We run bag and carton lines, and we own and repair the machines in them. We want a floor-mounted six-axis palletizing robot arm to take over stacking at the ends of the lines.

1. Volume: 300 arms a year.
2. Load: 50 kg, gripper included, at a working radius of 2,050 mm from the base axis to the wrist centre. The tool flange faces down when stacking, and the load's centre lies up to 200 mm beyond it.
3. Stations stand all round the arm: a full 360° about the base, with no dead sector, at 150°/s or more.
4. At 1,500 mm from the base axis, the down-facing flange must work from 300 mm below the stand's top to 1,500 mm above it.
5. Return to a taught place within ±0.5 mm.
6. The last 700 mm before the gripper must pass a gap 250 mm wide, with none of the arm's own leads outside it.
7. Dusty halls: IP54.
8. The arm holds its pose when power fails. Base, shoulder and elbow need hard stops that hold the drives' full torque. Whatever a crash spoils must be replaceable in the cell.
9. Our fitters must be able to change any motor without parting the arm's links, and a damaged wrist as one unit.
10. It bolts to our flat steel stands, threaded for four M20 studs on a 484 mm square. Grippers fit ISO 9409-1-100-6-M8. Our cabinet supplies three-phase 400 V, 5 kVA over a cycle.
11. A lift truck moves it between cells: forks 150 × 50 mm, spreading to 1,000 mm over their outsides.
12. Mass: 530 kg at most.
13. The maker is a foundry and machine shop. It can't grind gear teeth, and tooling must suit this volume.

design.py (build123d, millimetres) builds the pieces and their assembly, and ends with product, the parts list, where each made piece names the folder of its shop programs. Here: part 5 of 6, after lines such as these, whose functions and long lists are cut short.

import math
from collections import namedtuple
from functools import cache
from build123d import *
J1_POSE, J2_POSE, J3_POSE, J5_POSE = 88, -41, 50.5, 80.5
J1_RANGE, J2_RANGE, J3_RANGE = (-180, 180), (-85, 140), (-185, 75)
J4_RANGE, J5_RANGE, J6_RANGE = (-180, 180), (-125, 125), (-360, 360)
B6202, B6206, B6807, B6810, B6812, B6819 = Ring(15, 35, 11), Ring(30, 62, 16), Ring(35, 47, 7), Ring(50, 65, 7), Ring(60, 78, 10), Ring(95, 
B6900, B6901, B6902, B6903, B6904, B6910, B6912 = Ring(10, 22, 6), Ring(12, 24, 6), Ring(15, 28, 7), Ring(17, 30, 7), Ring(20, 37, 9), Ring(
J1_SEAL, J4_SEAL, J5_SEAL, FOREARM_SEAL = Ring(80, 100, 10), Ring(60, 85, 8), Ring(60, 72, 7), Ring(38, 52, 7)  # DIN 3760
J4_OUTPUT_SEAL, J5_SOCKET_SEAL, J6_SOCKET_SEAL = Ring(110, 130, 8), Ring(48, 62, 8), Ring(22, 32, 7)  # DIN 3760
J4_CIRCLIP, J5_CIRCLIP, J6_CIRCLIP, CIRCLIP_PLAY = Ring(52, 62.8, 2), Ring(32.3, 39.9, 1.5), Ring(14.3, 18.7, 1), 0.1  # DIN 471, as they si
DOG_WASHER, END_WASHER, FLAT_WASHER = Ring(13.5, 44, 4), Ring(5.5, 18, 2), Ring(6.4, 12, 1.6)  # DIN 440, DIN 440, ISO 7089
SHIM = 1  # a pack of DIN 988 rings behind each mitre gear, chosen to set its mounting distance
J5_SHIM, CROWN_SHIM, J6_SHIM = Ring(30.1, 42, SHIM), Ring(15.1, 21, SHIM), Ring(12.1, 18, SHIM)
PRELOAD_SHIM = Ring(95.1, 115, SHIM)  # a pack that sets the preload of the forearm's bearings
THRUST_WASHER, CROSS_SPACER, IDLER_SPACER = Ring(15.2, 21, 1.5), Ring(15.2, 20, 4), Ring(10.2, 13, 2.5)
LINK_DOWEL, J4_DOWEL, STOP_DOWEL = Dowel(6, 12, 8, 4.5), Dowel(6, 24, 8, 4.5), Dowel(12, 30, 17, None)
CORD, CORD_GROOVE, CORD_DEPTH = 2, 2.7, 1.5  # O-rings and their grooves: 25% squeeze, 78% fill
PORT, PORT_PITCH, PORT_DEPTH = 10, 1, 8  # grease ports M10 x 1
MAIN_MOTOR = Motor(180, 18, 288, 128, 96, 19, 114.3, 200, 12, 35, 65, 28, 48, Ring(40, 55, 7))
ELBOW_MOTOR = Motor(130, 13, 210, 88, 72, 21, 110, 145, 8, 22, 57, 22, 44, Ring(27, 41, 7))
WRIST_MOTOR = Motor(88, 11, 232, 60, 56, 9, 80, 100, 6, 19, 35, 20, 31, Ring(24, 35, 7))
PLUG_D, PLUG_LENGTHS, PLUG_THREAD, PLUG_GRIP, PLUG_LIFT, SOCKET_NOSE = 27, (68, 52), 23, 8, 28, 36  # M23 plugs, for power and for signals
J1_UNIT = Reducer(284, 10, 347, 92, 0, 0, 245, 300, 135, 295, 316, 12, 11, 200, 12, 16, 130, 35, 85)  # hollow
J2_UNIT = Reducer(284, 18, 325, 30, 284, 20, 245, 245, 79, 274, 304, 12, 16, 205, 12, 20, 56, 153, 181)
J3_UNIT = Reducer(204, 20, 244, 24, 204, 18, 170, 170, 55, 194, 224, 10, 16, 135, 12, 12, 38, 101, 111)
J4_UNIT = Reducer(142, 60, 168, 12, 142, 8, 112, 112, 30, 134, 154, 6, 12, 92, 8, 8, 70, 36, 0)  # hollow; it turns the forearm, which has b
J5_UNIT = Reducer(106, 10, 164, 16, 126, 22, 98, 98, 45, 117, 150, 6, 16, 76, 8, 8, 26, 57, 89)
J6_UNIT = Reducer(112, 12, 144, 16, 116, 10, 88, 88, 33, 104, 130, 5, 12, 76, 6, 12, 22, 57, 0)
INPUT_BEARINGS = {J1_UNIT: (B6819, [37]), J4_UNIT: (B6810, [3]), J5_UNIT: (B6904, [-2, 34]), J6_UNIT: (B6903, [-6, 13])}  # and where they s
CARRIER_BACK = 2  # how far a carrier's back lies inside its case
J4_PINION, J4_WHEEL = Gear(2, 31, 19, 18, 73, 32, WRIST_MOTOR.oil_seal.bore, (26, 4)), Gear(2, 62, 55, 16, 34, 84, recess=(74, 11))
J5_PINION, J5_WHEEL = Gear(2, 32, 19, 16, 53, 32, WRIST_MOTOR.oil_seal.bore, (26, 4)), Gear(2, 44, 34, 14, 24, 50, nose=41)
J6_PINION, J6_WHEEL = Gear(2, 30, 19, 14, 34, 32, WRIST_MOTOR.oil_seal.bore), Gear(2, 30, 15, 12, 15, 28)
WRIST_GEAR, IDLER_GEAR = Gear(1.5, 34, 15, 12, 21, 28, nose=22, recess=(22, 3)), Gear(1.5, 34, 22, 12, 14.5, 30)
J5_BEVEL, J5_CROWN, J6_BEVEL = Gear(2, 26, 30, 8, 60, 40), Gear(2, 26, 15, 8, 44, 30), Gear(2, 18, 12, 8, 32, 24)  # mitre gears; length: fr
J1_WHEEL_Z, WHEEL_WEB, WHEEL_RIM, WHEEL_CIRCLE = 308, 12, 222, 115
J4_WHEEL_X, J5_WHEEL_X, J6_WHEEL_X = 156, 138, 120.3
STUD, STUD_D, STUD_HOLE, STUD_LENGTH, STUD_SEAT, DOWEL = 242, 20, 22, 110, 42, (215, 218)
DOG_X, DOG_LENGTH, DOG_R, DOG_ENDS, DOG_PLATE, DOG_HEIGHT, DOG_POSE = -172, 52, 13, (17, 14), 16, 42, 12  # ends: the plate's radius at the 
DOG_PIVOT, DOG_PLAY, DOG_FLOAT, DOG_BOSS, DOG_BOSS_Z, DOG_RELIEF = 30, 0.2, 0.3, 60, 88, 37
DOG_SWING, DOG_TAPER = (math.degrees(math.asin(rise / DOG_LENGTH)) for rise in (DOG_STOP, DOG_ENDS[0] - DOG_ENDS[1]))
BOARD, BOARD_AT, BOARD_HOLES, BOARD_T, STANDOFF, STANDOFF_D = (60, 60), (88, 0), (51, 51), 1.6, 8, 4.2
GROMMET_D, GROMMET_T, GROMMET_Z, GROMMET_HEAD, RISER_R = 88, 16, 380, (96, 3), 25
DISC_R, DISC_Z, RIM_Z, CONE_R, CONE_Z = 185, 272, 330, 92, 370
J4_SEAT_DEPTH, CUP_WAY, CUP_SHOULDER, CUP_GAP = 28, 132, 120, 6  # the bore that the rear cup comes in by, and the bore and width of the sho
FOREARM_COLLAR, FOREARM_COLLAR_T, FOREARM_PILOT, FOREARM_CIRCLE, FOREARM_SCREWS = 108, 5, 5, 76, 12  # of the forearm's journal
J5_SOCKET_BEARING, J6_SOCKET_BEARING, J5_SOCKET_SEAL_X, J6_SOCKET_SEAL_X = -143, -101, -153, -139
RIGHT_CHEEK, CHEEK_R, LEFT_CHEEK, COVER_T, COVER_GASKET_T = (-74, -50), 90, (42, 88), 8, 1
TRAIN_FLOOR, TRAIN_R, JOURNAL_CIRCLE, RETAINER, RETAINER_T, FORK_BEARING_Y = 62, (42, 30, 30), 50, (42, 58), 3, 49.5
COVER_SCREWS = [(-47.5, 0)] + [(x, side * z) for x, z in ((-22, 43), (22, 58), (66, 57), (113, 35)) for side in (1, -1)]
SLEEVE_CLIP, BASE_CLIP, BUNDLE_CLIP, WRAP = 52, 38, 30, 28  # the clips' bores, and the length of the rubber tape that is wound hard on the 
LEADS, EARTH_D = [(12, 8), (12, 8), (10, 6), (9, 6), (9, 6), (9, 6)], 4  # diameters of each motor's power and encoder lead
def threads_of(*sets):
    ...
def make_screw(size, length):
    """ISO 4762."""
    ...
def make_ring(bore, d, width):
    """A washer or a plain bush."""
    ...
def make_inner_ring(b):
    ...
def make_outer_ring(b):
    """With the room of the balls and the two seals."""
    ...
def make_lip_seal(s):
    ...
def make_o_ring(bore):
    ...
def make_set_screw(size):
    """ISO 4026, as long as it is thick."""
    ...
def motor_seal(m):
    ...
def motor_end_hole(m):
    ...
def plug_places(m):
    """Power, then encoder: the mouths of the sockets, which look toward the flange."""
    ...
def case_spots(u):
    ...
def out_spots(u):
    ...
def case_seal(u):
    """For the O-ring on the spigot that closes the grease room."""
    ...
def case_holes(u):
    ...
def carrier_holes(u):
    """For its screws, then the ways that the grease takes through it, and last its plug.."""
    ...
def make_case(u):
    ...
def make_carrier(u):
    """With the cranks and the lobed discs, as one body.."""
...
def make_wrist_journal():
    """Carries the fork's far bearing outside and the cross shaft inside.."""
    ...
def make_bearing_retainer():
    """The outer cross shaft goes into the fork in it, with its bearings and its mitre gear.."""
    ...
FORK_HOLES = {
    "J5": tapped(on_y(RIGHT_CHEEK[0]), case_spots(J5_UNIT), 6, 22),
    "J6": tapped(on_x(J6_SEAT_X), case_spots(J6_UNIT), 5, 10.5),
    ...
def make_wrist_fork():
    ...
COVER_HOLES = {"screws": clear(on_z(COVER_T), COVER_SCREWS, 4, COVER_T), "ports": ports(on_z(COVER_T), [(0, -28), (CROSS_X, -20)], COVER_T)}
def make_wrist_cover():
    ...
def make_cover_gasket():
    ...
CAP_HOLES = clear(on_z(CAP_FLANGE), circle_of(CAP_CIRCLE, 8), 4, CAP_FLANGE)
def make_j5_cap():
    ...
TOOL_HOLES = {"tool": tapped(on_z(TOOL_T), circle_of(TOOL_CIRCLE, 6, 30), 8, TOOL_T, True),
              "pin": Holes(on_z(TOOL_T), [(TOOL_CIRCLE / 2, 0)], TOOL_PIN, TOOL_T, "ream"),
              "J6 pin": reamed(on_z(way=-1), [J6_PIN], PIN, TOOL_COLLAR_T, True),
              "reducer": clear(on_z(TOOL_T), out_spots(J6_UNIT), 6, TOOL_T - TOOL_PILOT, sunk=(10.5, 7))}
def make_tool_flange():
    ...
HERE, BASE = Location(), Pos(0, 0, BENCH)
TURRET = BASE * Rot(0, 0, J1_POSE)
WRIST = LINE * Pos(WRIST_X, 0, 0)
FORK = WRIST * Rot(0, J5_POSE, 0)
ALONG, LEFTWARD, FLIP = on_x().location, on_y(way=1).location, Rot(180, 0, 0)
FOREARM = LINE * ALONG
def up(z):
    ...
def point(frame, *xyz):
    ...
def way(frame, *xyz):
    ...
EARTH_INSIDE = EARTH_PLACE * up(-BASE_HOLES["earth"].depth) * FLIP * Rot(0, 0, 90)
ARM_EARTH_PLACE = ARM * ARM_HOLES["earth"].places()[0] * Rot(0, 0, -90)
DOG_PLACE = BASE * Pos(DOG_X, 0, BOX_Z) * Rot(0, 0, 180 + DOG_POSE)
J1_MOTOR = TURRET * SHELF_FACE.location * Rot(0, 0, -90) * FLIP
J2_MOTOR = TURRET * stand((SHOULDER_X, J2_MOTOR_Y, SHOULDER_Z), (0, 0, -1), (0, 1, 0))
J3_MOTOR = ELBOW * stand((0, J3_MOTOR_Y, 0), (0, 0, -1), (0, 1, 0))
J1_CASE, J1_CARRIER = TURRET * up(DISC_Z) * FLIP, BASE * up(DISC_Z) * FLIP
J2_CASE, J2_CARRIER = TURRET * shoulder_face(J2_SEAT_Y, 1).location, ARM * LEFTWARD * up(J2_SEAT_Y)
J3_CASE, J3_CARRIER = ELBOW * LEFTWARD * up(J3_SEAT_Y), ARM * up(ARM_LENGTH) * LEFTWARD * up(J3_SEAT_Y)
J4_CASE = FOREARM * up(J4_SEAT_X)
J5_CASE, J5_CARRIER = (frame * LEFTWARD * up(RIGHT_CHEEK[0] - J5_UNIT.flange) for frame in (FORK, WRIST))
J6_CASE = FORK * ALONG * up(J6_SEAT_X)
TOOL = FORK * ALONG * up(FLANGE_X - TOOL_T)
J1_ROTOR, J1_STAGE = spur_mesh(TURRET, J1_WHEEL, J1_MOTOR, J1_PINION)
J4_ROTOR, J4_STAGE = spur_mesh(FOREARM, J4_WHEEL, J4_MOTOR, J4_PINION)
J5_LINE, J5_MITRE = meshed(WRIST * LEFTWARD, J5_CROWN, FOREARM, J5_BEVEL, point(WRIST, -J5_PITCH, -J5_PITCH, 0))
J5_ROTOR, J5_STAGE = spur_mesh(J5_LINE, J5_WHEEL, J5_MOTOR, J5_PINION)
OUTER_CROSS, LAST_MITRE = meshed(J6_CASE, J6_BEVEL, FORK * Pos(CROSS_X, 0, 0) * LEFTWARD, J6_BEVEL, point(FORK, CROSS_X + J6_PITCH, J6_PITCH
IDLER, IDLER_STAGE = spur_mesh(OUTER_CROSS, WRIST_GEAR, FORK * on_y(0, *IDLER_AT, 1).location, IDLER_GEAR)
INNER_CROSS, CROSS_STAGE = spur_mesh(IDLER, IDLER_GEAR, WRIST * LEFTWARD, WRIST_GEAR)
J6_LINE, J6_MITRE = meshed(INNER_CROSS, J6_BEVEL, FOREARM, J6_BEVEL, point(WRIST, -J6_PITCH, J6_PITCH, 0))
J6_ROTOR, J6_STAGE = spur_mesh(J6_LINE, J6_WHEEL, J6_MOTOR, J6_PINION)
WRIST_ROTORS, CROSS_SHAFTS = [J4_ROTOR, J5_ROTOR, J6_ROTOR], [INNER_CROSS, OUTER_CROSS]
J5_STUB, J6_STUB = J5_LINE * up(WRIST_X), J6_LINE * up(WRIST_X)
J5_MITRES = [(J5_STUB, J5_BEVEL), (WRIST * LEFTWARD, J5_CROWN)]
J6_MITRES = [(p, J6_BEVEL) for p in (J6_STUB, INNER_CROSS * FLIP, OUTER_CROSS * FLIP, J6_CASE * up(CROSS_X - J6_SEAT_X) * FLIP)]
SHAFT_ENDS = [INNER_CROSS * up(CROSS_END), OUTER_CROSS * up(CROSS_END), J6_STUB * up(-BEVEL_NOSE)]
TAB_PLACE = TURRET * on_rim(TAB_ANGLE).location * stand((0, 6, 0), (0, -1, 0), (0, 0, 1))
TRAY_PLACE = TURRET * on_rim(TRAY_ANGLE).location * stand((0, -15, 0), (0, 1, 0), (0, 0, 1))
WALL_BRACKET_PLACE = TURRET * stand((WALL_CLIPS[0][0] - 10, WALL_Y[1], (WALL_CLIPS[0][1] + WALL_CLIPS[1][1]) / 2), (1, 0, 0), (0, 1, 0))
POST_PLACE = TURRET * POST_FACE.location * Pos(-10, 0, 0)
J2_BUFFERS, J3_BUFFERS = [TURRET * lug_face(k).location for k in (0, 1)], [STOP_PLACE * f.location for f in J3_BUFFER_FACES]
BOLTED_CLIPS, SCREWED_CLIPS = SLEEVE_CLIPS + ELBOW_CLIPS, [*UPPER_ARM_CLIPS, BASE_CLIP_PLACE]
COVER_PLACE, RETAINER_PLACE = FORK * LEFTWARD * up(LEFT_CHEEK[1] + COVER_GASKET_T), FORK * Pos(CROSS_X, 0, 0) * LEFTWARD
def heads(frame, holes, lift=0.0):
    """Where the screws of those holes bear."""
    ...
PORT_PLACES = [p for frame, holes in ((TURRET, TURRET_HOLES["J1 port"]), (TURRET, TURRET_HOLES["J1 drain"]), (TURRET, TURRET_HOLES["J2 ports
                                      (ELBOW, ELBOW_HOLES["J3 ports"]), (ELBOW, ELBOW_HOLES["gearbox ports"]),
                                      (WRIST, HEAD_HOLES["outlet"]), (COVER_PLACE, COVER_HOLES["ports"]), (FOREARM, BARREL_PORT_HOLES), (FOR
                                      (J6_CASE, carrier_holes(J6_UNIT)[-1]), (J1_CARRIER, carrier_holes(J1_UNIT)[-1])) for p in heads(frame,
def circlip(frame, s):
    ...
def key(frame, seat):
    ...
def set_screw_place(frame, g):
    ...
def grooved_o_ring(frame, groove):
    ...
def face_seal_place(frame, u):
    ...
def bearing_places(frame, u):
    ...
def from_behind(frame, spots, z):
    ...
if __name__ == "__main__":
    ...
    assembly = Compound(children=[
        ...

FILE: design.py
        J5_STUB * up(-J5_BEVEL.length - SHIM) * make_ring(*J5_SHIM),  # J5 shim-1
        FOREARM * up(J5_REAR_X) * make_inner_ring(B6807),  # J5 rear bearing inner ring-1
        FOREARM * up(J5_REAR_X) * make_outer_ring(B6807),  # J5 rear bearing outer ring-1
        J5_STUB * up(J5_SOCKET_BEARING) * make_inner_ring(B6910),  # J5 socket bearing inner ring-1
        J5_STUB * up(J5_SOCKET_BEARING) * make_outer_ring(B6910),  # J5 socket bearing outer ring-1
        J5_STUB * up(J5_FRONT_X) * make_inner_ring(B6206),  # J5 front bearing inner ring-1
        J5_STUB * up(J5_FRONT_X) * make_outer_ring(B6206),  # J5 front bearing outer ring-1
        WRIST * ALONG * make_bearing_spacer(),  # Bearing spacer-1
        grooved_o_ring(WRIST * ALONG, BEARING_SPACER.grooves[0]),  # Spacer O-ring-1
        WRIST * ALONG * up(J5_SOCKET_SEAL_X) * make_lip_seal(J5_SOCKET_SEAL),  # J5 socket lip seal-1
        J5_STUB * up(J6_SOCKET_SEAL_X) * make_lip_seal(J6_SOCKET_SEAL),  # J6 socket lip seal-1
        J6_LINE * make_j6_shaft(),  # J6 shaft-1
        J6_LINE * up(J6_WHEEL_X + J6_WHEEL.face) * FLIP * make_j6_wheel(),  # J6 wheel-1
        circlip(J6_LINE, J6_SHAFT),  # J6 circlip-1
        FOREARM * up(J6_REAR_X - THRUST_WASHER.width - 0.1) * make_ring(*THRUST_WASHER),  # Thrust washer-1
        key(J6_LINE, J6_SHAFT.keys[0]),  # J6 wheel key-1
        grooved_o_ring(J6_LINE, J6_SHAFT.grooves[0]),  # J6 spline O-ring-1
        J6_STUB * make_j6_bevel_shaft(),  # J6 bevel shaft-1
        *[key(p, seat) for p, seat in ((J6_STUB, J6_BEVEL_SHAFT.keys[0]), *((p, CROSS_SHAFT.keys[0]) for p in CROSS_SHAFTS), (J6_CASE, INPUT_KEYS[J6_UNIT]))],  # Bevel key
        *[p * make_bevel(g) for p, g in J6_MITRES],  # J6 bevel gear
        *[set_screw_place(p, g) * make_set_screw(4) for p, g in J6_MITRES[1:]],  # J6 set screw, thread lock
        *[p * up(-g.length - SHIM) * make_ring(*J6_SHIM) for p, g in J6_MITRES],  # J6 shim
        *[p * make_inner_ring(B6902) for p in (FOREARM * up(J6_REAR_X), J6_STUB * up(J6_SOCKET_BEARING))],  # J6 bearing inner ring
        *[p * make_outer_ring(B6902) for p in (FOREARM * up(J6_REAR_X), J6_STUB * up(J6_SOCKET_BEARING))],  # J6 bearing outer ring
        J6_STUB * up(J6_FRONT_X) * make_inner_ring(B6901),  # J6 front bearing inner ring-1
        J6_STUB * up(J6_FRONT_X) * make_outer_ring(B6901),  # J6 front bearing outer ring-1

        WRIST * make_wrist_housing(),  # Wrist housing-1
        FORK * make_wrist_fork(),  # Wrist fork-1
        J5_CASE * make_case(J5_UNIT),  # J5 reducer case-1
        J5_CARRIER * make_carrier(J5_UNIT),  # J5 reducer carrier-1
        J5_CARRIER * make_input(J5_UNIT),  # J5 reducer input-1
        *[p * make_main_bearing(J5_UNIT) for p in bearing_places(J5_CASE, J5_UNIT)],  # J5 main bearing
        *[J5_CARRIER * up(z) * make_input_bearing(J5_UNIT) for z in INPUT_BEARINGS[J5_UNIT][1]],  # J5 input bearing
        grooved_o_ring(J5_CASE, case_seal(J5_UNIT)),  # J5 O-ring-1
        face_seal_place(J5_CARRIER, J5_UNIT) * make_o_ring(J5_UNIT.face_seal),  # J5 carrier O-ring-1
        J5_MITRES[1][0] * make_bevel(J5_CROWN),  # J5 input bevel gear-1
        J5_CARRIER * up(J5_UNIT.out) * make_ring(*CROWN_SHIM),  # J5 input shim-1
        key(J5_CARRIER, INPUT_KEYS[J5_UNIT]),  # J5 input key-1
        *[set_screw_place(p, g) * make_set_screw(5) for p, g in J5_MITRES],  # J5 set screw, thread lock
        *[p * make_screw(6, 30) for p in from_behind(J5_CASE, case_spots(J5_UNIT), 0)],  # J5 case screw
        *[p * make_screw(8, 65) for p in from_behind(J5_CARRIER, out_spots(J5_UNIT), CARRIER_BACK - J5_UNIT.back)],  # J5 carrier screw
        J5_CASE * FLIP * make_j5_cap(),  # J5 cap-1
        *[p * make_screw(4, 14) for p in heads(J5_CASE * FLIP, CAP_HOLES)],  # Cap screw
        WRIST * LEFTWARD * make_wrist_journal(),  # Wrist journal-1
        FORK * LEFTWARD * up(FORK_BEARING_Y) * make_inner_ring(B6812),  # Fork bearing inner ring-1
        FORK * LEFTWARD * up(FORK_BEARING_Y) * make_outer_ring(B6812),  # Fork bearing outer ring-1
        FORK * LEFTWARD * up(LEFT_CHEEK[0]) * make_lip_seal(J5_SEAL),  # J5 lip seal-1
        *[p * make_cross_shaft() for p in CROSS_SHAFTS],  # Cross shaft
        *[p * up(z) * make_inner_ring(B6202) for p in CROSS_SHAFTS for z in CROSS_BEARINGS],  # Cross bearing inner ring
        *[p * up(z) * make_outer_ring(B6202) for p in CROSS_SHAFTS for z in CROSS_BEARINGS],  # Cross bearing outer ring
        *[p * up(CROSS_BEARINGS[0] + B6202.width) * make_ring(*CROSS_SPACER) for p in CROSS_SHAFTS],  # Cross spacer
        *[key(p, CROSS_SHAFT.keys[1]) for p in CROSS_SHAFTS],  # Wrist gear key
        *[p * up(TRAIN_FLOOR + WRIST_GEAR.length) * FLIP * make_wrist_gear() for p in CROSS_SHAFTS],  # Wrist gear
        *[p * make_ring(*END_WASHER) for p in SHAFT_ENDS],  # Wrist gear washer
        *[p * up(END_WASHER.width) * make_screw(5, 12) for p in SHAFT_ENDS],  # Wrist gear screw, thread lock
        RETAINER_PLACE * make_bearing_retainer(),  # Bearing retainer-1
        *[p * make_screw(5, 35) for p in heads(WRIST * LEFTWARD, JOURNAL_HOLES)],  # Journal screw
        *[p * make_screw(4, 12) for p in heads(RETAINER_PLACE, RETAINER_HOLES)],  # Retainer screw, thread lock
        IDLER * make_idler_pin(),  # Idler pin-1
        IDLER * up(TRAIN_Y) * make_idler_gear(),  # Idler gear-1
        *[IDLER * up(z) * make_inner_ring(B6900) for z in IDLER_BEARINGS],  # Idler bearing inner ring
        *[IDLER * up(z) * make_outer_ring(B6900) for z in IDLER_BEARINGS],  # Idler bearing outer ring
        *[IDLER * up(z + B6900.width) * make_ring(*IDLER_SPACER) for z in IDLER_BEARINGS],  # Idler spacer
        COVER_PLACE * up(-COVER_GASKET_T) * make_cover_gasket(),  # Cover gasket-1
        COVER_PLACE * make_wrist_cover(),  # Wrist cover-1
        *[p * make_screw(4, 16) for p in heads(COVER_PLACE, COVER_HOLES["screws"])],  # Cover screw, thread lock
        J6_CASE * make_case(J6_UNIT),  # J6 reducer case-1
        J6_CASE * make_carrier(J6_UNIT),  # J6 reducer carrier-1
        J6_CASE * make_input(J6_UNIT),  # J6 reducer input-1
        *[p * make_main_bearing(J6_UNIT) for p in bearing_places(J6_CASE, J6_UNIT)],  # J6 main bearing
        *[J6_CASE * up(z) * make_input_bearing(J6_UNIT) for z in INPUT_BEARINGS[J6_UNIT][1]],  # J6 input bearing
        grooved_o_ring(J6_CASE, case_seal(J6_UNIT)),  # J6 O-ring-1
        *[p * make_screw(5, 25) for p in heads(J6_CASE, case_holes(J6_UNIT)[0])],  # J6 case screw
        TOOL * make_tool_flange(),  # Tool flange-1
        *[p * make_screw(6, 16) for p in heads(TOOL, TOOL_HOLES["reducer"])],  # Flange screw
    ])

    ORANGE, BLACK, DARK = "#fa4a14 paint", "#18181a paint", "#38383a paint"
    IRON, CAST_ALU, MILD, GEAR_STEEL = "ductile iron", "aluminium A356", "mild steel S235", "case-hardening steel 16MnCr5"

    def copies(name, *numbers):
        return [f"{name}-{k}" for k in numbers or (1,)]

    def many(name, count, first=1):
        return copies(name, *range(first, first + count))

    def ones(*names):
        return [f"{name}-1" for name in names]

    def made(name, material, finish, *holes):
        return {name: {"folder": name.lower().replace(" ", "_"), "material": material, "finish": finish, **({"threads": threads_of(*holes)} if holes else {})}}

    def bought(name, what, finish=None, material=None, grams=None, threads=None):
        return {name: {k: v for k, v in dict(bought=what, finish=finish, material=material, grams=grams, threads=threads).items() if v}}

    def screws(finish, *rows):
        return {name: {"bought": f"ISO4762 M{size}", "finish": finish} for name, size in rows}

    def male(d, pitch, place, z0, z1):
        return {"male": True, "d": d, "pitch": pitch, "from": list(point(place, 0, 0, z0)), "to": list(point(place, 0, 0, z1))}

    def motor_pieces(kind, m, what, grams):
        sockets = [male(PLUG_THREAD, 1, p, 0, PLUG_GRIP) for p in plug_places(m)]
        return {**bought(f"{kind} motor", what, "#202022 paint", "aluminium", 0.29 * grams, sockets), **bought(f"{kind} rotor", what, "steel", "steel", 0.24 * grams, threads_of(motor_end_hole(m))),
                **bought(f"{kind} stator", what, "copper", "steel", 0.33 * grams), **bought(f"{kind} brake", what, "blackened steel", "steel", 0.11 * grams),
                **bought(f"{kind} encoder", what, "black plastic", "aluminium", 0.01 * grams), **bought(f"{kind} rotor bearing", what, "steel", "steel", 0.01 * grams),
                **bought(f"{kind} shaft seal", what, "black rubber", "rubber FKM"), **bought(f"{kind} motor O-ring", f"ORING {motor_seal(m)}x{CORD}")}

    def reducer_pieces(axis, u, what, grams, finish, carrier_finish):
        case, carrier, shaft, bearing = volumes = [make(u).volume for make in (make_case, make_carrier, make_input, make_main_bearing)]
        small = [make_input_bearing(u).volume for z in INPUT_BEARINGS.get(u, (None, []))[1]]
        share = lambda volume: round(grams * volume / (sum(volumes + small) + bearing))
        return {**bought(f"{axis} reducer case", what, finish, "steel", share(case), threads_of(*case_holes(u))), **bought(f"{axis} reducer carrier", what, carrier_finish, "steel", share(carrier), threads_of(*carrier_holes(u))),
                **bought(f"{axis} reducer input", what, "steel", "steel", share(shaft), threads_of(wheel_taps()) if u is J1_UNIT else None), **bought(f"{axis} main bearing", what, "steel", "steel", share(bearing)),
                **(bought(f"{axis} input bearing", what, "steel", "steel", share(small[0])) if small else {})}

    def bearing_pieces(name, what, grams=None, inner=0.4):
        return {**bought(f"{name} inner ring", what, "steel", grams and "steel", grams and inner * grams), **bought(f"{name} outer ring", what, "steel", grams and "steel", grams and (1 - inner) * grams)}

    def o_ring(name, bore):
        return bought(name, f"ORING {bore:g}x{CORD}")

    def mitre_gear(name, g):
        return bought(name, f"mitre gear, module {g.module:g}, {g.teeth} teeth, case-hardened, bore {g.bore} with keyway and tapped hub", "steel", "steel", None, threads_of(bevel_tap(g)))

    plug_thread = [{"male": False, "d": PLUG_THREAD, "pitch": 1, "from": [0, 0, 0], "to": [0, 0, PLUG_GRIP + 1]}]
    POWER_SET, SIGNAL_SET = "heavy-duty connector set 16B, modular insert, 12 contacts 40 A and 20 contacts 16 A, 500 V, with latch and gland", "heavy-duty connector set 10B, 42 signal contacts, screened, with latch and gland"
    pieces = {
        **made("Base", IRON, DARK, *BASE_HOLES.values()), **made("Turret", IRON, ORANGE, *TURRET_HOLES.values()), **made("Upper arm", IRON, ORANGE, *ARM_HOLES.values()),
        **made("Elbow housing", IRON, ORANGE, *ELBOW_HOLES.values()), **made("J4 housing", CAST_ALU, ORANGE, *BARREL_HOLES.values(), BARREL_PORT_HOLES), **made("Forearm", CAST_ALU, ORANGE, *FOREARM_HOLES.values()),
        **made("Wrist housing", IRON, ORANGE, *HEAD_HOLES.values()), **made("Wrist fork", CAST_ALU, ORANGE, *FORK_HOLES.values()),
        **made("Wrist cover", "aluminium 6061-T6", ORANGE, *COVER_HOLES.values()), **made("J5 cap", "aluminium 6061-T6", ORANGE), **made("Tool flange", "steel C45", "blackened steel", *TOOL_HOLES.values()),
        **made("Fork pocket", MILD, BLACK), **made("Pocket foot", MILD, BLACK), **made("Stop dog", "alloy steel 42CrMo4", "blackened steel", DOG_TAP), **made("Stop finger", "structural steel S355", ORANGE),
        **made("J3 stop", "structural steel S355", ORANGE, *STOP_HOLES.values()), **made("Tube liner", "acetal (POM)", "black plastic"),
        **made("Connector panel", MILD, DARK, *PANEL_HOLES.values()), **made("Panel gasket", "rubber NBR", "black rubber"), **made("Cover gasket", "rubber NBR", "black rubber"), **made("Battery board", "FR4", "green"), **made("Cable tube", "steel C45", "blackened steel"),
        **made("Zero bracket", MILD, BLACK), **made("Zero tab", MILD, ORANGE), **made("Lead post", MILD, ORANGE), **made("Sleeve tray", MILD, ORANGE),

        **made("Sleeve bracket", MILD, ORANGE), **made("Elbow tray", MILD, ORANGE), **made("Side bracket", MILD, ORANGE),
        **{k: v for axis in ("J1", "J4", "J5", "J6") for gear in ("wheel", "pinion") for k, v in made(f"{axis} {gear}", GEAR_STEEL, "steel").items()},
        **made("Wrist gear", GEAR_STEEL, "steel"), **made("Idler gear", GEAR_STEEL, "steel"),
        **{k: v for name in ("J4 shaft", "J5 shaft", "J6 shaft", "J5 bevel shaft", "Idler pin", "J1 pinion plate", "Pinion plate") for k, v in made(name, "alloy steel 42CrMo4", "steel").items()},
        **made("J6 bevel shaft", "alloy steel 42CrMo4", "steel", *J6_BEVEL_SHAFT.holes), **made("Cross shaft", "alloy steel 42CrMo4", "steel", *CROSS_SHAFT.holes),
        **made("Forearm bearing housing", "steel C45", ORANGE, *BEARING_HOUSING_HOLES.values()), **made("Forearm journal", "steel C45", "steel"), **made("Seal sleeve", "steel C45", "steel"),
        **made("J4 quill", "alloy steel 42CrMo4", "steel", QUILL_HOLES),
        **made("Wrist journal", "steel C45", "steel"), **made("Bearing retainer", "steel C45", "steel"), **made("Bearing cartridge", "steel C45", "steel"), **made("Bearing spacer", "aluminium 6061-T6", "aluminium"),
        **motor_pieces("Main", MAIN_MOTOR, "AC servo motor, 180 frame, 400 V 4.4 kW, 28 N m rated, 71 N m peak, 3600 rpm, with 24 V holding brake 44 N m, 23-bit absolute encoder, thermal protector and oil seal on the shaft", 28000),
        **motor_pieces("Elbow", ELBOW_MOTOR, "AC servo motor, 130 frame, 400 V 3 kW, 14.3 N m rated, 43 N m peak, 3500 rpm, with 24 V holding brake 20 N m, 23-bit absolute encoder, thermal protector and oil seal on the shaft", 12500),
        **motor_pieces("Wrist", WRIST_MOTOR, "AC servo motor, 90 frame, 400 V 1.3 kW, 4.2 N m rated, 12.6 N m peak, 4500 rpm, with 24 V holding brake 5 N m, 23-bit absolute encoder, thermal protector and oil seal on the shaft", 5200),
        **reducer_pieces("J1", J1_UNIT, "hollow cycloidal reducer, 200C class, 35:1, 1960 N m rated, with main bearings, centre gear, its lower bearing, drain port and seal", 55600, "#0c0c0e paint", "#0c0c0e paint"),
        **reducer_pieces("J2", J2_UNIT, "cycloidal reducer, 320E class, 153:1, 3136 N m rated, with main bearings and seal", 44300, ORANGE, ORANGE),
        **reducer_pieces("J3", J3_UNIT, "cycloidal reducer, 160N class, 101:1, 1600 N m rated, with main bearings and seal", 20000, ORANGE, ORANGE),
        **reducer_pieces("J4", J4_UNIT, "hollow cycloidal reducer, 27C class, 36:1, 265 N m rated, with main bearings for 980 N m of tilt (1960 for a moment) and input bearing", 11000, ORANGE, "steel"),
        **reducer_pieces("J5", J5_UNIT, "cycloidal reducer, 25N class, 57:1, 245 N m rated, gearhead type with main bearings, an input shaft in two ball bearings, and seal", 4500, ORANGE, "steel"),
        **reducer_pieces("J6", J6_UNIT, "cycloidal reducer, 20E class, 57:1, 167 N m rated, gearhead type with main bearings, an input shaft in two ball bearings, grease port and seal", 3600, ORANGE, "steel"),
        **{k: v for name, u in (("Large", J1_UNIT), ("J3", J3_UNIT), ("J4", J4_UNIT), ("J5", J5_UNIT), ("J6", J6_UNIT)) for k, v in o_ring(f"{name} O-ring", case_seal(u).floor).items()},
        **{k: v for axis, u in (("J1", J1_UNIT), ("J2", J2_UNIT), ("J3", J3_UNIT), ("J5", J5_UNIT)) for k, v in o_ring(f"{axis} carrier O-ring", u.face_seal).items()}, **o_ring("Dog O-ring", DOG_PIVOT), **o_ring("Sleeve O-ring", SLEEVE_O_RING),
        **{k: v for name, groove in (("J4 housing", BARREL_SEAL), ("Cartridge", CARTRIDGE_SEAL), ("Spacer", BEARING_SPACER.grooves[0]), ("J5 spline", J5_SHAFT.grooves[0]), ("J6 spline", J6_SHAFT.grooves[0]))
           for k, v in o_ring(f"{name} O-ring", groove.floor).items()},
        **{k: v for name, s in (("J1", J1_SEAL), ("J4", J4_SEAL), ("J4 output", J4_OUTPUT_SEAL), ("J5", J5_SEAL), ("Forearm", FOREARM_SEAL), ("J5 socket", J5_SOCKET_SEAL), ("J6 socket", J6_SOCKET_SEAL))
           for k, v in bought(f"{name} lip seal", f"radial shaft seal DIN 3760 {s.bore}x{s.d}x{s.width}", "black rubber", "rubber NBR").items()},
        **bearing_pieces("J1 wheel bearing", "ball bearing 6819 95x120x13", 300), **bearing_pieces("J4 bearing", "ball bearing 6912-2RS C3 60x85x13", 200), **bearing_pieces("J5 rear bearing", "ball bearing 6807-2RS C3 35x47x7", 30),
        **bearing_pieces("J5 socket bearing", "ball bearing 6910-2RS C3 50x72x12", 135), **bearing_pieces("J5 front bearing", "ball bearing 6206-2RS C3 30x62x16", 200), **bearing_pieces("Fork bearing", "ball bearing 6812-2RS C3 60x78x10", 105),
        **bearing_pieces("J6 bearing", "ball bearing 6902-2RS C3 15x28x7", 17), **bearing_pieces("J6 front bearing", "ball bearing 6901-2RS C3 12x24x6", 11),
        **bearing_pieces("Cross bearing", "ball bearing 6202-2RS C3 15x35x11", 45), **bearing_pieces("Idler bearing", "ball bearing 6900-2RS C3 10x22x6", 10),
        **bearing_pieces("Forearm bearing", "tapered roller bearing 32919 95x130x23", 880, 0.7), **bought("J4 dowel", f"hardened dowel pin ISO 8734 {J4_DOWEL.d}x{J4_DOWEL.length}", "steel", "steel"),
        **bought("Preload shim", f"shim rings DIN 988 {PRELOAD_SHIM.bore:.0f}x{PRELOAD_SHIM.d}, a pack of 0.6 to 1.4, chosen and lapped to set the preload", "steel", "steel"),
        **mitre_gear("J5 bevel gear", J5_BEVEL), **mitre_gear("J5 input bevel gear", J5_CROWN), **mitre_gear("J6 bevel gear", J6_BEVEL),  # ordered in lapped pairs from a gear cutter; straight teeth
        **bought("J5 set screw, thread lock", "ISO4026 M5x5", "blackened steel"), **bought("J6 set screw, thread lock", "ISO4026 M4x4", "blackened steel"),
        **{k: v for name, size in (("J4 key", "12x6x18"), ("J5 key", "8x5x18"), ("J5 input key", "5x5x18"), ("J6 wheel key", "5x5x14"), ("Bevel key", "4x4x16"), ("Wrist gear key", "5x5x14"))
           for k, v in bought(name, f"parallel key DIN 6885 A {size}", "steel", "steel").items()},
        **{f"{axis} circlip": {"bought": f"circlip DIN 471 {g.bore}x{c.width:g}", "finish": "blackened steel", "material": "spring steel", "flexible": True}
           for axis, g, c in (("J4", J4_WHEEL, J4_CIRCLIP), ("J5", J5_WHEEL, J5_CIRCLIP), ("J6", J6_WHEEL, J6_CIRCLIP))},
        **{k: v for name, s in (("J5", J5_SHIM), ("J5 input", CROWN_SHIM), ("J6", J6_SHIM)) for k, v in bought(f"{name} shim", f"shim rings DIN 988 {s.bore:.0f}x{s.d}, a pack of 0.6 to 1.4 chosen in steps of 0.05", "steel", "steel").items()},
        **bought("Link dowel", f"hardened dowel pin ISO 8734 {LINK_DOWEL.d}x{LINK_DOWEL.length}", "steel", "steel"), **bought("Stop dowel", f"hardened dowel pin ISO 8734 {STOP_DOWEL.d}x{STOP_DOWEL.length}", "steel", "steel"),
        **bought("Thrust washer", "thrust washer 15x21x1.5, bronze with PTFE", "bronze", "bronze"), **bought("Cross spacer", "spacer sleeve 15.2x20x4", "steel", "steel"), **bought("Idler spacer", "spacer sleeve 10.2x13x2.5", "steel", "steel"),
        **bought("Dog washer", "washer DIN 440 13.5x44x4", "zinc steel", "steel"), **bought("Forearm washer", "ISO7089 M6", ORANGE), **bought("Wrist gear washer", "washer DIN 440 5.5x18x2", "steel", "steel"),
        **bought("Anchor stud", f"ROD M{STUD_D}x{STUD_LENGTH}", "blackened steel"), **bought("Anchor washer", "ISO7089 M20", "blackened steel"), **bought("Anchor nut", "ISO4032 M20", "blackened steel"),
        **bought("Earth washer", "ISO7089 M8", "zinc steel"), **bought("Earth lock washer", "serrated lock washer DIN 6798 A 8.4", "zinc steel", "steel"), **bought("Earth lug", "ring lug DIN 46234 8-6", "tin", "copper"), **bought("Earth nut", "ISO4032 M8", "zinc steel"),
        **bought("Grease plug", "screw plug DIN 908 M10x1 with sealing coat", ORANGE, "steel", None, [male(PORT, PORT_PITCH, HERE, 0, -PORT_DEPTH)]),
        **bought("J2 buffer", "polyurethane stop block 40x40x25, 95 Shore A, bonded to a steel plate", "#fa4a14 plastic", "TPU", 76), **bought("J3 buffer", "polyurethane stop block 60x20x20, 95 Shore A, bonded to a steel plate", "#fa4a14 plastic", "TPU", 47),
        **bought("Blanking plug", "blind grommet for a 16 mm hole", "white plastic", "rubber EPDM"),
        **{k: v for name, d in (("Sleeve", SLEEVE_CLIP), ("Base", BASE_CLIP), ("Bundle", BUNDLE_CLIP)) for k, v in bought(f"{name} clip", f"cable clip DIN 3016, {d} mm", "black rubber", "steel").items()},
        **bought("Clip nut", "ISO7040 M6", "zinc steel"),
        **bought("Cable grommet", f"slit multi-hole cable grommet for a bore of {GROMMET_D} mm, 13 holes of {EARTH_D} to {LEADS[0][0]} mm", "black rubber", "rubber NBR"),
        **bought("Power plug", "M23 power plug, keyed, 8 contacts 630 V 30 A", "nickel", "zinc", 130, plug_thread), **bought("Encoder plug", "M23 signal plug, keyed, 12 contacts", "nickel", "zinc", 120, plug_thread),
        **{k: v for kind, what in (("Power", POWER_SET), ("Encoder", SIGNAL_SET)) for part, finish, grams in (("connector", "#8f9296 paint", 190), ("hood", "#8f9296 paint", 260), ("gland", "nickel", 80))
           for k, v in bought(f"{kind} {part}", what, finish, "aluminium", grams).items()},
        **bought("Encoder battery", "battery box with two lithium primary cells ER14505, 3.6 V 5.2 Ah, with a diode for each cell and a fuse", "black plastic", "ABS", 60), **bought("Standoff", f"blind self-clinching standoff M3x{STANDOFF}", "zinc steel", "steel", None, threads_of(STANDOFF_TAP)),
        **screws("blackened steel", ("Pocket screw", "12x45"), ("Bracket screw", "5x12"), ("Panel screw, thread lock", "5x12"), ("J1 carrier screw", "12x45"), ("Wheel screw, thread lock", "8x25"), ("J1 pinion screw, thread lock", "12x35"),
                 ("Main motor screw, thread lock", "12x35"), ("J2 input screw, thread lock", "12x60"), ("J3 input screw, thread lock", "8x40"), ("Elbow motor screw, thread lock", "8x25"), ("Wrist motor screw, thread lock", "6x20"), ("J4 pinion screw, thread lock", "6x60"), ("J5 pinion screw, thread lock", "6x40"),
                 ("J6 pinion screw, thread lock", "6x25"), ("J4 carrier screw", "8x100"), ("Forearm journal screw, thread lock", "8x90"), ("J5 carrier screw", "8x65"), ("Journal screw", "5x35"), ("Retainer screw, thread lock", "4x12"), ("Flange screw", "6x16"),
                 ("Wrist gear screw, thread lock", "5x12"), ("Buffer screw, thread lock", "6x12"), ("Dog screw, thread lock", "12x25"), ("Cartridge screw, thread lock", "6x20")),
        **screws("zinc steel", ("Earth stud", "8x30"), ("Connector screw", "4x8"), ("Battery screw", "3x8"), ("Board screw", "3x6"), ("Clip screw, thread lock", "6x12"), ("Clip bolt", "6x16"), ("Arm earth screw", "8x12")),
        **screws(ORANGE, ("J1 case screw", "12x60"), ("Tab screw, thread lock", "5x12"), ("Tray screw, thread lock", "6x12"), ("Finger screw", "12x40"), ("J3 stop screw", "12x40"), ("J2 case screw", "12x50"), ("J2 carrier screw", "12x45"), ("J3 carrier screw", "12x40"),
                 ("J3 case screw", "10x40"), ("J4 housing screw, thread lock", "6x25"), ("J4 case screw", "6x130"), ("Forearm screw, thread lock", "6x25"), ("J5 case screw", "6x30"), ("Cap screw", "4x14"), ("Cover screw, thread lock", "4x16"), ("J6 case screw", "5x25")),
    }

    def stator_side(kind, k):
        return [f"{kind} {part}-{k}" for part in ("motor", "stator", "brake", "encoder", "shaft seal")] + many(f"{kind} rotor bearing", 2, 2 * k - 1)

    def whole_motor(kind, k):
        return stator_side(kind, k) + copies(f"{kind} rotor", k)

    def case_side(axis):
        return ones(f"{axis} reducer case") + many(f"{axis} main bearing", 2)

    def carrier_side(axis):
        return ones(f"{axis} reducer carrier") + [f"{axis} input bearing-{k + 1}" for k in range({"J1": 1, "J4": 1, "J5": 2, "J6": 2}.get(axis, 0))]

    def whole_reducer(axis):
        return case_side(axis) + carrier_side(axis) + ones(f"{axis} reducer input")

    def rings(name, k=1):
        return [f"{name} inner ring-{k}", f"{name} outer ring-{k}"]

    def j6_mitre(k):
        return [f"{name}-{k}" for name in ("J6 shim", "Bevel key", "J6 bevel gear")] + ([f"J6 set screw, thread lock-{k - 1}"] if k > 1 else ["Wrist gear washer-3", "Wrist gear screw, thread lock-3"])

    def cross_shaft(k):
        return [f"{name}-{k}" for name in ("Cross shaft", "Cross spacer", "Wrist gear", "Wrist gear key", "Wrist gear washer", "Wrist gear screw, thread lock")] + j6_mitre(k + 1) + many("Cross bearing inner ring", 2, 2 * k - 1)

    # The wrist's axes are coupled: J5's and J6's shafts and rotors also turn with the axes before them. Each such share is a hinge of its own here, borne by a ring on that shaft.
    running = {"J5 rotor with J4": ["Wrist rotor bearing-3"], "J6 rotor with J4": ["Wrist rotor bearing-5"], "J6 rotor with J5": ["Wrist rotor bearing-6"], "J6 shaft with J5": ["Thrust washer-1"]}
    bodies = {
        "base": ["Base-1"],
        "stop dog": ones("Stop dog", "Dog washer", "Dog screw, thread lock"),
        "turret": [*ones("Turret", "J1 lip seal", "Zero tab", "Sleeve tray", "Sleeve bracket", "Lead post", "Stop finger", "Cable grommet", "J1 wheel bearing outer ring"), *case_side("J1"), *case_side("J2"), *many("Large O-ring", 2), *many("J1 case screw", J1_UNIT.case_count),
                   *stator_side("Main", 1), *stator_side("Main", 2), *many("Main motor O-ring", 2), *many("Main motor screw, thread lock", 8), *many("Power plug", 2), *many("Encoder plug", 2), *many("Grease plug", 4), *many("Tab screw, thread lock", 4),
                   *many("Tray screw, thread lock", 4), *many("Finger screw", 4), *many("Stop dowel", 2), *many("J2 buffer", 2), *many("Buffer screw, thread lock", 2),
                   *many("Sleeve clip", 2), *many("Clip bolt", 2), *many("Clip nut", 2), *many("J2 case screw", J2_UNIT.case_count)],
        "J1 wheel": [*ones("J1 wheel", "J1 reducer input", "J1 wheel bearing inner ring"), *many("Wheel screw, thread lock", 6)],
        "J1 rotor": ones("Main rotor", "J1 pinion", "J1 pinion plate", "J1 pinion screw, thread lock"),
        "J2 rotor": ["Main rotor-2", *ones("J2 reducer input", "J2 input screw, thread lock")],
        "upper arm": [*ones("Upper arm", "J2 reducer carrier", "J3 reducer carrier", "J2 carrier O-ring", "J3 carrier O-ring", "Arm earth screw"), *many("J2 carrier screw", J2_UNIT.out_count), *many("J3 carrier screw", J3_UNIT.out_count), *many("Grease plug", 4, 5),
                      *copies("Bundle clip", 3, 4), *many("Clip screw, thread lock", 2), "Earth lock washer-2", "Earth lug-2"],
        "elbow": [*ones("Elbow housing", "J3 O-ring", "Elbow motor O-ring", "Elbow tray", "Side bracket", "J4 housing", "Bearing cartridge", "Cartridge O-ring", "J4 bearing outer ring", "J4 lip seal", "J4 housing O-ring"),
                  *ones("Forearm bearing housing", "J4 dowel", "J4 output lip seal"), *many("Forearm bearing outer ring", 2), *many("J4 O-ring", 2),
                  *many("Cartridge screw, thread lock", 4), *case_side("J3"), *case_side("J4"),
                  *many("J3 case screw", J3_UNIT.case_count), *stator_side("Elbow", 1), *many("Elbow motor screw, thread lock", 4), *(c for k in (1, 2, 3) for c in stator_side("Wrist", k) if [c] not in running.values()), *many("Wrist motor O-ring", 3),
                  *many("Wrist motor screw, thread lock", 12), *many("Power plug", 4, 3), *many("Encoder plug", 4, 3), *many("Grease plug", 4, 9), *many("Tray screw, thread lock", 4, 5), *many("Bundle clip", 2), *copies("Clip bolt", 3, 4), *copies("Clip nut", 3, 4), *copies("Grease plug", 16, 17),
                  *many("J4 housing screw, thread lock", 12), *many("J4 case screw", J4_UNIT.case_count), *ones("J3 stop", "Link dowel"), *many("J3 stop screw", 3), *copies("Stop dowel", 3, 4), *many("J3 buffer", 2), *many("Buffer screw, thread lock", 4, 3)],
        "J3 rotor": ones("Elbow rotor", "J3 reducer input", "J3 input screw, thread lock"),
        **{f"J{k + 3} rotor": [f"Wrist rotor-{k}", f"Pinion plate-{k}", *ones(f"J{k + 3} pinion", f"J{k + 3} pinion screw, thread lock")] for k in (1, 2, 3)},
        "J4 shaft": [*ones("J4 shaft", "J4 wheel", "J4 circlip", "J4 bearing inner ring", "J4 reducer input", "J5 rear bearing outer ring"), *many("J4 key", 2)],
        "forearm": [*ones("Forearm", "Wrist housing", "J5 socket bearing outer ring", "J5 front bearing outer ring", "Bearing spacer", "Spacer O-ring", "J5 socket lip seal", "Wrist journal", "Fork bearing inner ring", "J5 carrier O-ring", "Forearm lip seal"),
                    *ones("Forearm journal", "J4 quill", "Preload shim", "Seal sleeve", "Sleeve O-ring"), *many("Forearm bearing inner ring", 2), *many("Forearm journal screw, thread lock", FOREARM_SCREWS),
                    *carrier_side("J4"), *carrier_side("J5"), *copies("Grease plug", 13, 18), "Link dowel-2",
                    *many("J4 carrier screw", J4_UNIT.out_count), *many("Forearm washer", 12), *many("Forearm screw, thread lock", 12), *many("J5 carrier screw", J5_UNIT.out_count), *many("Journal screw", 4), *many("Cross bearing outer ring", 2)],
        "J5 shaft": [*ones("J5 shaft", "J5 wheel", "J5 circlip", "J5 bevel shaft", "J5 shim", "J5 bevel gear", "J5 set screw, thread lock", "J5 rear bearing inner ring", "J5 socket bearing inner ring", "J5 front bearing inner ring", "J6 front bearing outer ring"),
                     *ones("J5 spline O-ring", "J6 socket lip seal"), *many("J5 key", 2), *many("J6 bearing outer ring", 2)],
        "J5 input": [*ones("J5 reducer input", "J5 input bevel gear", "J5 input shim", "J5 input key"), "J5 set screw, thread lock-2"],
        "J6 shaft": [*ones("J6 shaft", "J6 wheel", "J6 circlip", "J6 wheel key", "J6 spline O-ring", "J6 bevel shaft", "J6 front bearing inner ring"), *j6_mitre(1), *many("J6 bearing inner ring", 2)],
        "inner cross shaft": cross_shaft(1),
        "wrist": [*ones("Wrist fork", "J5 O-ring", "J5 cap", "Fork bearing outer ring", "J5 lip seal", "Idler pin", "Bearing retainer", "Cover gasket", "Wrist cover", "J6 O-ring"), *many("Idler spacer", 2), *case_side("J5"), *case_side("J6"),
                  *many("J5 case screw", J5_UNIT.case_count), *many("Cap screw", 8), *many("Retainer screw, thread lock", 4), *many("Cover screw, thread lock", len(COVER_SCREWS)), *many("J6 case screw", J6_UNIT.case_count),
                  *copies("Cross bearing outer ring", 3, 4), *many("Idler bearing inner ring", 2), *copies("Grease plug", 14, 15, 19)],
        "idler": ["Idler gear-1", *many("Idler bearing outer ring", 2)],
        "outer cross shaft": cross_shaft(2),
        "J6 input": ["J6 reducer input-1", *j6_mitre(4)],
        "flange": ["Tool flange-1", *carrier_side("J6"), "Link dowel-3", "Grease plug-20", *many("Flange screw", J6_UNIT.out_count)],
        **running,
    }

    def pressed(on, *others):
        return [[other, on, "press"] for other in others]

    joins = [
        *([f"Fork pocket-{k}", f"Pocket foot-{k}", "weld"] for k in (1, 2, 3, 4)),  # MAG, with a bead along each round edge of the tube; the beads are not drawn
        ["Cable tube-1", "Base-1", "glue"],  # retaining compound, which cures after the J1 reducer has centred the tube
        ["J4 quill-1", "Forearm journal-1", "glue"],  # the spline carries the torque; medium-strength retaining compound fills its play and cures once the reducer is seated; screws in the quill's flange jack it out again
        ["J5 rear bearing outer ring-1", "J4 shaft-1", "glue"], ["J6 bearing outer ring-1", "J5 shaft-1", "glue"], *([ring, "J5 bevel shaft-1", "glue"] for ring in ("J6 bearing outer ring-2", "J6 front bearing outer ring-1")),
        *([f"{axis} circlip-1", f"{axis} shaft-1", "snap"] for axis in ("J4", "J5", "J6")),
        *pressed("Forearm-1", "Forearm lip seal-1"), *pressed("Connector panel-1", *many("Blanking plug", 2)),
        *pressed("Connector panel-1", *many("Standoff", 6)),  # clinched: the panel's steel flows into an undercut behind each one's flush head
        *pressed("Turret-1", "J1 lip seal-1", "Cable grommet-1", *many("Stop dowel", 2)), *pressed("J1 reducer input-1", "J1 wheel bearing inner ring-1"),
        *pressed("Elbow housing-1", "Link dowel-1", *copies("Stop dowel", 3, 4)), *pressed("Bearing cartridge-1", "J4 bearing outer ring-1", "J4 lip seal-1"), *pressed("Bearing spacer-1", "J5 socket lip seal-1"),
        *pressed("J4 housing-1", "J4 dowel-1"), *pressed("Forearm bearing housing-1", *many("Forearm bearing outer ring", 2), "J4 output lip seal-1"), *pressed("Forearm journal-1", *many("Forearm bearing inner ring", 2)),
        *pressed("J4 shaft-1", "J4 bearing inner ring-1"), *pressed("J5 shaft-1", "J5 rear bearing inner ring-1"), *pressed("J6 shaft-1", "J6 bearing inner ring-1"),
        *pressed("J5 bevel shaft-1", "J5 socket bearing inner ring-1", "J5 front bearing inner ring-1", "J6 socket lip seal-1"), *pressed("J6 bevel shaft-1", "J6 bearing inner ring-2", "J6 front bearing inner ring-1"),
        *(join for k in (1, 2) for join in pressed(f"Cross shaft-{k}", *many("Cross bearing inner ring", 2, 2 * k - 1))),
        *pressed("Wrist housing-1", "J5 socket bearing outer ring-1", "J5 front bearing outer ring-1", "Link dowel-2"), *pressed("Wrist journal-1", "Fork bearing inner ring-1", *many("Cross bearing outer ring", 2)),
        *pressed("Wrist fork-1", *ones("Fork bearing outer ring", "J5 lip seal", "Idler pin")), *pressed("Bearing retainer-1", *copies("Cross bearing outer ring", 3, 4)),
        *pressed("Idler pin-1", *many("Idler bearing inner ring", 2)), *pressed("Idler gear-1", *many("Idler bearing outer ring", 2)), *pressed("J6 reducer carrier-1", "Link dowel-3"),
    ]

    def hinge(name, on, moves, frame, limits=None, pose=0.0, **more):
        return {"name": name, "type": "hinge", "on": on, "moves": moves, "at": frame.position, "axis": way(frame, 0, 0, 1), **({"range": [v - pose for v in limits]} if limits else {}), **more}

    joints = [
        hinge("J1", "base", "turret", BASE * up(DISC_Z), J1_RANGE, J1_POSE), hinge("J2", "turret", "upper arm", J2_CASE, J2_RANGE, J2_POSE), hinge("J3", "upper arm", "elbow", J3_CASE, J3_RANGE, J3_POSE),
        hinge("J4", "elbow", "forearm", FOREARM * up(CUP_SHOULDER_X + CUP_GAP / 2), J4_RANGE), hinge("J5", "forearm", "wrist", WRIST * LEFTWARD, J5_RANGE, J5_POSE), hinge("J6", "wrist", "flange", J6_CASE, J6_RANGE),
        hinge("stop dog", "base", "stop dog", DOG_PLACE, (-DOG_SWING, DOG_SWING), DOG_POSE),
        *(hinge(name, on, name, frame) for name, on, frame in (
            ("J1 wheel", "turret", TURRET * up(J1_WHEEL_Z)), ("J1 rotor", "turret", J1_ROTOR), ("J2 rotor", "turret", J2_MOTOR), ("J3 rotor", "elbow", J3_MOTOR),
            ("J4 rotor", "elbow", J4_ROTOR), ("J4 shaft", "elbow", FOREARM * up(J4_BEARING_X)),
            ("J5 rotor with J4", "elbow", J5_ROTOR), ("J5 rotor", "J5 rotor with J4", J5_ROTOR), ("J5 shaft", "forearm", J5_STUB * up(J5_FRONT_X)), ("J5 input", "wrist", J5_CARRIER),
            ("J6 rotor with J4", "elbow", J6_ROTOR), ("J6 rotor with J5", "J6 rotor with J4", J6_ROTOR), ("J6 rotor", "J6 rotor with J5", J6_ROTOR),
            ("J6 shaft with J5", "forearm", FOREARM * up(J6_REAR_X)), ("J6 shaft", "J6 shaft with J5", J6_STUB * up(J6_FRONT_X)), ("inner cross shaft", "wrist", INNER_CROSS * up(CROSS_BEARINGS[1])),
            ("idler", "wrist", IDLER * up(TRAIN_Y)), ("outer cross shaft", "wrist", OUTER_CROSS * up(CROSS_BEARINGS[1])), ("J6 input", "wrist", J6_CASE))),
    ]

    def reduces(follows, axis, ratio):
        return {"follows": follows, "drive": axis, "ratio": ratio, "between": ones(f"{axis} reducer input", f"{axis} reducer carrier"), "unit": True}

    def gears(follows, drive, ratio, *pair):
        return {"follows": follows, "drive": drive, "ratio": ratio, "between": list(pair)}

    couples = [
        reduces("J1 wheel", "J1", J1_UNIT.ratio), gears("J1 rotor", "J1 wheel", J1_STAGE, "J1 pinion-1", "J1 wheel-1"),
        reduces("J2 rotor", "J2", J2_UNIT.ratio), reduces("J3 rotor", "J3", -J3_UNIT.ratio),
        reduces("J4 shaft", "J4", -J4_UNIT.ratio), gears("J4 rotor", "J4 shaft", J4_STAGE, "J4 pinion-1", "J4 wheel-1"),
        reduces("J5 input", "J5", -J5_UNIT.ratio), gears("J5 shaft", "J5 input", J5_MITRE * (1 - 1 / J5_UNIT.ratio), "J5 bevel gear-1", "J5 input bevel gear-1"), gears("J5 rotor", "J5 shaft", J5_STAGE, "J5 pinion-1", "J5 wheel-1"),
        reduces("J6 input", "J6", J6_UNIT.ratio), gears("outer cross shaft", "J6 input", LAST_MITRE, "J6 bevel gear-3", "J6 bevel gear-4"),
        gears("idler", "outer cross shaft", IDLER_STAGE, "Idler gear-1", "Wrist gear-2"), gears("inner cross shaft", "idler", CROSS_STAGE, "Wrist gear-1", "Idler gear-1"),
        gears("J6 shaft", "inner cross shaft", J6_MITRE, "J6 bevel gear-1", "J6 bevel gear-2"), gears("J6 rotor", "J6 shaft", J6_STAGE, "J6 pinion-1", "J6 wheel-1"),
        gears("J5 rotor with J4", "J4", J5_STAGE, "J5 pinion-1", "J5 wheel-1"), gears("J6 rotor with J4", "J4", J6_STAGE, "J6 pinion-1", "J6 wheel-1"),
        gears("J6 shaft with J5", "J5", J6_MITRE, "J6 bevel gear-1", "J6 bevel gear-2"), gears("J6 rotor with J5", "J6 shaft with J5", J6_STAGE, "J6 pinion-1", "J6 wheel-1"),
    ]

    def put(what, frame=HERE, direction=(0, 0, 1), travel=80):
        return {"put": [what] if isinstance(what, str) else what, "from": way(frame, *direction), "travel": travel}

    def first(what):
        return {"put": [what] if isinstance(what, str) else what}

    def group(name, *steps):
        return {"group": name, "steps": list(steps)}

    BACK, SIDE = (0, 0, -1), (1, 0, 0)

    def from_the_side(name, spots, lift):
        """Screws and washers round the forearm, which come in beside it and then along it."""
        return [{"put": [f"{name}-{k + 1}"], "path": [way(FOREARM, 0, 0, 1) * lift, way(FOREARM, u, v, 0) * 60]} for k, (u, v) in enumerate(spots)]

    def port_steps(*numbers):
        return [put(f"Grease plug-{k}", PORT_PLACES[k - 1], travel=14) for k in numbers]

    def bolted_clip(name, k):
        place = BOLTED_CLIPS[k - 1]
        return [put(name, place), put(f"Clip bolt-{k}", place, travel=20), put(f"Clip nut-{k}", place, BACK, 10)]

    def screwed_clip(name, k):
        place = SCREWED_CLIPS[k - 1]
        return [put(name, place), put(f"Clip screw, thread lock-{k}", place, travel=20)]

    def set_screw(axis, k):
        return put(f"{axis} set screw, thread lock-{k}", set_screw_place(*{"J5": J5_MITRES, "J6": J6_MITRES[1:]}[axis][k - 1]), travel=12)

    def reducer_steps(axis, case, ring, *more):
        """A reducer gets its O-rings on the bench."""
        return group(f"{axis} reducer", first(whole_reducer(axis)), put(ring, case, BACK, 100), *[put(f"{axis} carrier O-ring-1", case)] * (axis not in ("J4", "J6")), *more)

    def drive_steps(axis, kind, k, frame, pinion=(), travel=110):
        """A motor is built up with its O-ring and pinion, put in, screwed down and plugged."""
        return [group(f"J{axis} drive", first(whole_motor(kind, k)), put(f"{kind} motor O-ring-{k}", frame), *(put(c, frame, travel=90) for c in pinion)),
                put(f"@J{axis} drive", frame, BACK, travel), put(many(f"{kind} motor screw, thread lock", 4, 4 * k - 3), frame, BACK, 45), put([f"Power plug-{axis}", f"Encoder plug-{axis}"], frame, travel=12)]

    def mitre_steps(k):
        frame = J6_MITRES[k - 1][0]
        return [put(f"J6 shim-{k}", frame), {"put": [f"Bevel key-{k}"], "path": [way(frame, *SIDE) * 4, way(frame, 0, 0, 1) * 30]}, put(f"J6 bevel gear-{k}", frame), set_screw("J6", k - 1)]

    def cross_steps(k, sleeve):
        frame = CROSS_SHAFTS[k - 1]
        return group(f"cross shaft {k}", first(sleeve), put(rings("Cross bearing", 2 * k - 1), frame, BACK), put(f"Cross spacer-{k}", frame), put(rings("Cross bearing", 2 * k), frame), put(f"Cross shaft-{k}", frame, BACK), *mitre_steps(k + 1),
                     {"put": [f"Wrist gear key-{k}"], "path": [way(frame, *SIDE) * 5, way(frame, 0, 0, 1) * 30]})

    def wrist_gear_steps(k):
        return [put(f"Wrist gear{part}-{k}", IDLER) for part in ("", " washer", " screw, thread lock")]

    def wheel_steps(axis, frame, key_name):
        return [{"put": [key_name], "path": [way(frame, *SIDE) * 5, way(frame, *BACK) * 40]}, put(f"{axis} wheel-1", frame, BACK), put(f"{axis} circlip-1", frame, BACK)]

    def buffer_steps(axis, places, screws, start):
        return [step for k, p in enumerate(places) for step in (put(f"{axis} buffer-{k + 1}", p, travel=30), put(many("Buffer screw, thread lock", screws, start + k * screws), p, travel=40))]

    # The input gears of J2 and J3 go in with their reducers here; a fitter screws them to the motors first, and they come out with the motors
    # The wrist journal is set on flange sealant, and the thread lock also seals the screws whose holes open into a grease room
    order = [
        *(group(f"pocket {k}", first(f"Pocket foot-{k}"), put(f"Fork pocket-{k}")) for k in (1, 2, 3, 4)),
        first("Base-1"), *(put(f"@pocket {k}", travel=160) for k in (1, 2, 3, 4)), put(many("Pocket screw", 8), travel=130),
        put("Dog O-ring-1"), put("Stop dog-1"), put("Dog washer-1", direction=BACK, travel=30), put("Dog screw, thread lock-1", direction=BACK, travel=30),
        put("Zero bracket-1"), put(many("Bracket screw", 2), travel=20), put("Earth washer-1"), put("Earth stud-1"),
        *(put(f"Earth {part}-1", EARTH_INSIDE, travel=15) for part in ("lock washer", "lug", "nut")),
        *screwed_clip("Base clip-1", 3), put("Tube liner-1"), put("Cable tube-1"), reducer_steps("J1", J1_CASE, "Large O-ring-1", *port_steps(21)), put("@J1 reducer", travel=270), put(many("J1 carrier screw", J1_UNIT.out_count), direction=BACK, travel=60),
        put("J1 wheel-1"), put(many("Wheel screw, thread lock", 6)), put(rings("J1 wheel bearing")),
        put(many("Anchor stud", 4), travel=110), put(many("Anchor washer", 4)), put(many("Anchor nut", 4)),
        group("turret", first("Turret-1"), put("J1 lip seal-1", direction=BACK, travel=110), *port_steps(1, 2, 3, 4), *buffer_steps("J2", J2_BUFFERS, 1, 1),
              {"put": ["Cable grommet-1"], "path": [way(TURRET, 0, 0, 1) * (GROMMET_T + 2), way(TURRET, 0, 1, 0) * 120]},
              put("Sleeve bracket-1", WALL_BRACKET_PLACE), put(copies("Tray screw, thread lock", 3, 4), WALL_BRACKET_PLACE, travel=40), *bolted_clip("Sleeve clip-1", 1)),
        put("@turret", travel=130), put(many("J1 case screw", J1_UNIT.case_count), travel=130),
        put("Stop finger-1", TURRET, SIDE, 30), put(many("Finger screw", 4), TURRET, SIDE, 45), put(many("Stop dowel", 2), TURRET, SIDE, 50), put("Zero tab-1", TAB_PLACE), put(many("Tab screw, thread lock", 2), TAB_PLACE, travel=20),
        put("Sleeve tray-1", TRAY_PLACE), put(many("Tray screw, thread lock", 2), TRAY_PLACE, travel=20), *bolted_clip("Sleeve clip-2", 2),
        *drive_steps(1, "Main", 1, J1_MOTOR, ones("J1 pinion", "J1 pinion plate", "J1 pinion screw, thread lock")), put("Lead post-1", POST_PLACE), put(copies("Tab screw, thread lock", 3, 4), POST_PLACE, travel=20),
        reducer_steps("J2", J2_CASE, "Large O-ring-2"), put("@J2 reducer", J2_CASE, travel=130), put(many("J2 case screw", J2_UNIT.case_count), J2_CASE),
        *drive_steps(2, "Main", 2, J2_MOTOR), put("J2 input screw, thread lock-1", J2_CASE, travel=90),
        put("Upper arm-1", J2_CASE), put(many("J2 carrier screw", J2_UNIT.out_count), J2_CASE, travel=140), *port_steps(5, 6, 7, 8),
        *(put(part, ARM_EARTH_PLACE, travel=20) for part in ("Earth lock washer-2", "Earth lug-2", "Arm earth screw-1")),

        # The wrist is built, shimmed and run on the bench, and goes onto the forearm whole.
        group("J6 bevel shaft", first("J6 bevel shaft-1"), put(rings("J6 bearing", 2), FOREARM, travel=110)),
        group("bevel shafts", first("J5 bevel shaft-1"), put(rings("J5 socket bearing"), FOREARM, BACK), put(rings("J5 front bearing"), FOREARM), put("@J6 bevel shaft", FOREARM, BACK, 180), put(rings("J6 front bearing"), FOREARM),
              put("J6 socket lip seal-1", FOREARM, BACK), put("J5 shim-1", FOREARM), put("J5 key-2", J5_LINE, SIDE, 25), put("J6 shim-1", FOREARM), put("Bevel key-1", J6_LINE, SIDE, 25), put("J5 bevel gear-1", FOREARM), set_screw("J5", 1),
              *(put(c, FOREARM) for c in j6_mitre(1)[2:])),
        cross_steps(1, "Wrist journal-1"), cross_steps(2, "Bearing retainer-1"),
        reducer_steps("J5", J5_CASE, "J5 O-ring-1", put("J5 input shim-1", J5_CASE), put("J5 input key-1", J5_CARRIER, SIDE, 25), put("J5 input bevel gear-1", J5_CASE), set_screw("J5", 2)),
        reducer_steps("J6", J6_CASE, "J6 O-ring-1", *mitre_steps(4), *port_steps(20), put("Link dowel-3", J6_CASE)),
        reducer_steps("J4", J4_CASE, "J4 O-ring-1", put("J4 O-ring-2", J4_CASE)),
        group("idler", first("Idler gear-1"), put(rings("Idler bearing", 1), IDLER, BACK), put("Idler spacer-1", IDLER), put(rings("Idler bearing", 2), IDLER)),
        group("fork", first("Wrist fork-1"), put("J5 lip seal-1", IDLER), put("Idler pin-1", IDLER), put("@cross shaft 2", IDLER, travel=100), put(many("Retainer screw, thread lock", 4), IDLER), *wrist_gear_steps(2),
              put("@J6 reducer", J6_CASE), put(many("J6 case screw", J6_UNIT.case_count), J6_CASE), *port_steps(19)),
        group("spacer", first("Bearing spacer-1"), put("J5 socket lip seal-1", FOREARM), put("Spacer O-ring-1", FOREARM, BACK)),
        group("wrist", first("Wrist housing-1"), *port_steps(13, 18), put("Link dowel-2", FOREARM, BACK), put("@bevel shafts", FOREARM, BACK, 170), put("@spacer", FOREARM, BACK), put("@fork", FORK, SIDE, 200),
              put("@J5 reducer", J5_CASE, BACK), put(many("J5 case screw", J5_UNIT.case_count), J5_CASE, BACK), put(many("J5 carrier screw", J5_UNIT.out_count), J5_CASE, BACK),
              put("J5 cap-1", J5_CASE, BACK), put(many("Cap screw", 8), J5_CASE, BACK), put("@cross shaft 1", IDLER, travel=100), put(many("Journal screw", 4), IDLER), put(rings("Fork bearing"), IDLER),
              *wrist_gear_steps(1), put("@idler", IDLER), put("Idler spacer-2", IDLER),
              put("Cover gasket-1", IDLER), put("Wrist cover-1", IDLER), put(many("Cover screw, thread lock", len(COVER_SCREWS)), IDLER), *port_steps(14, 15),
              put("Tool flange-1", J6_CASE), put(many("Flange screw", J6_UNIT.out_count), J6_CASE)),
        group("forearm bearings", first("Forearm bearing housing-1"), *port_steps(17), put(rings("Forearm bearing", 1), FOREARM, BACK), put("Forearm journal-1", FOREARM, BACK, 120), put(rings("Forearm bearing", 2), FOREARM),
              *(put(c, FOREARM) for c in ones("Preload shim", "Seal sleeve", "J4 output lip seal", "Sleeve O-ring"))),
        group("forearm", first("Forearm-1"), put("Forearm lip seal-1", FOREARM, BACK), put("@forearm bearings", FOREARM, BACK), put(many("Forearm journal screw, thread lock", FOREARM_SCREWS), FOREARM, BACK, 140),
              put("J4 quill-1", FOREARM, BACK, 120), put("@J4 reducer", FOREARM, BACK), put(many("J4 carrier screw", J4_UNIT.out_count), FOREARM, BACK, 120)),
        group("J4 shaft", first("Bearing cartridge-1"), put(rings("J4 bearing"), FOREARM), put("J4 shaft-1", FOREARM, travel=100), put("J4 lip seal-1", FOREARM, BACK), put("Cartridge O-ring-1", FOREARM, travel=160), put("J4 key-2", FOREARM, SIDE, 25)),
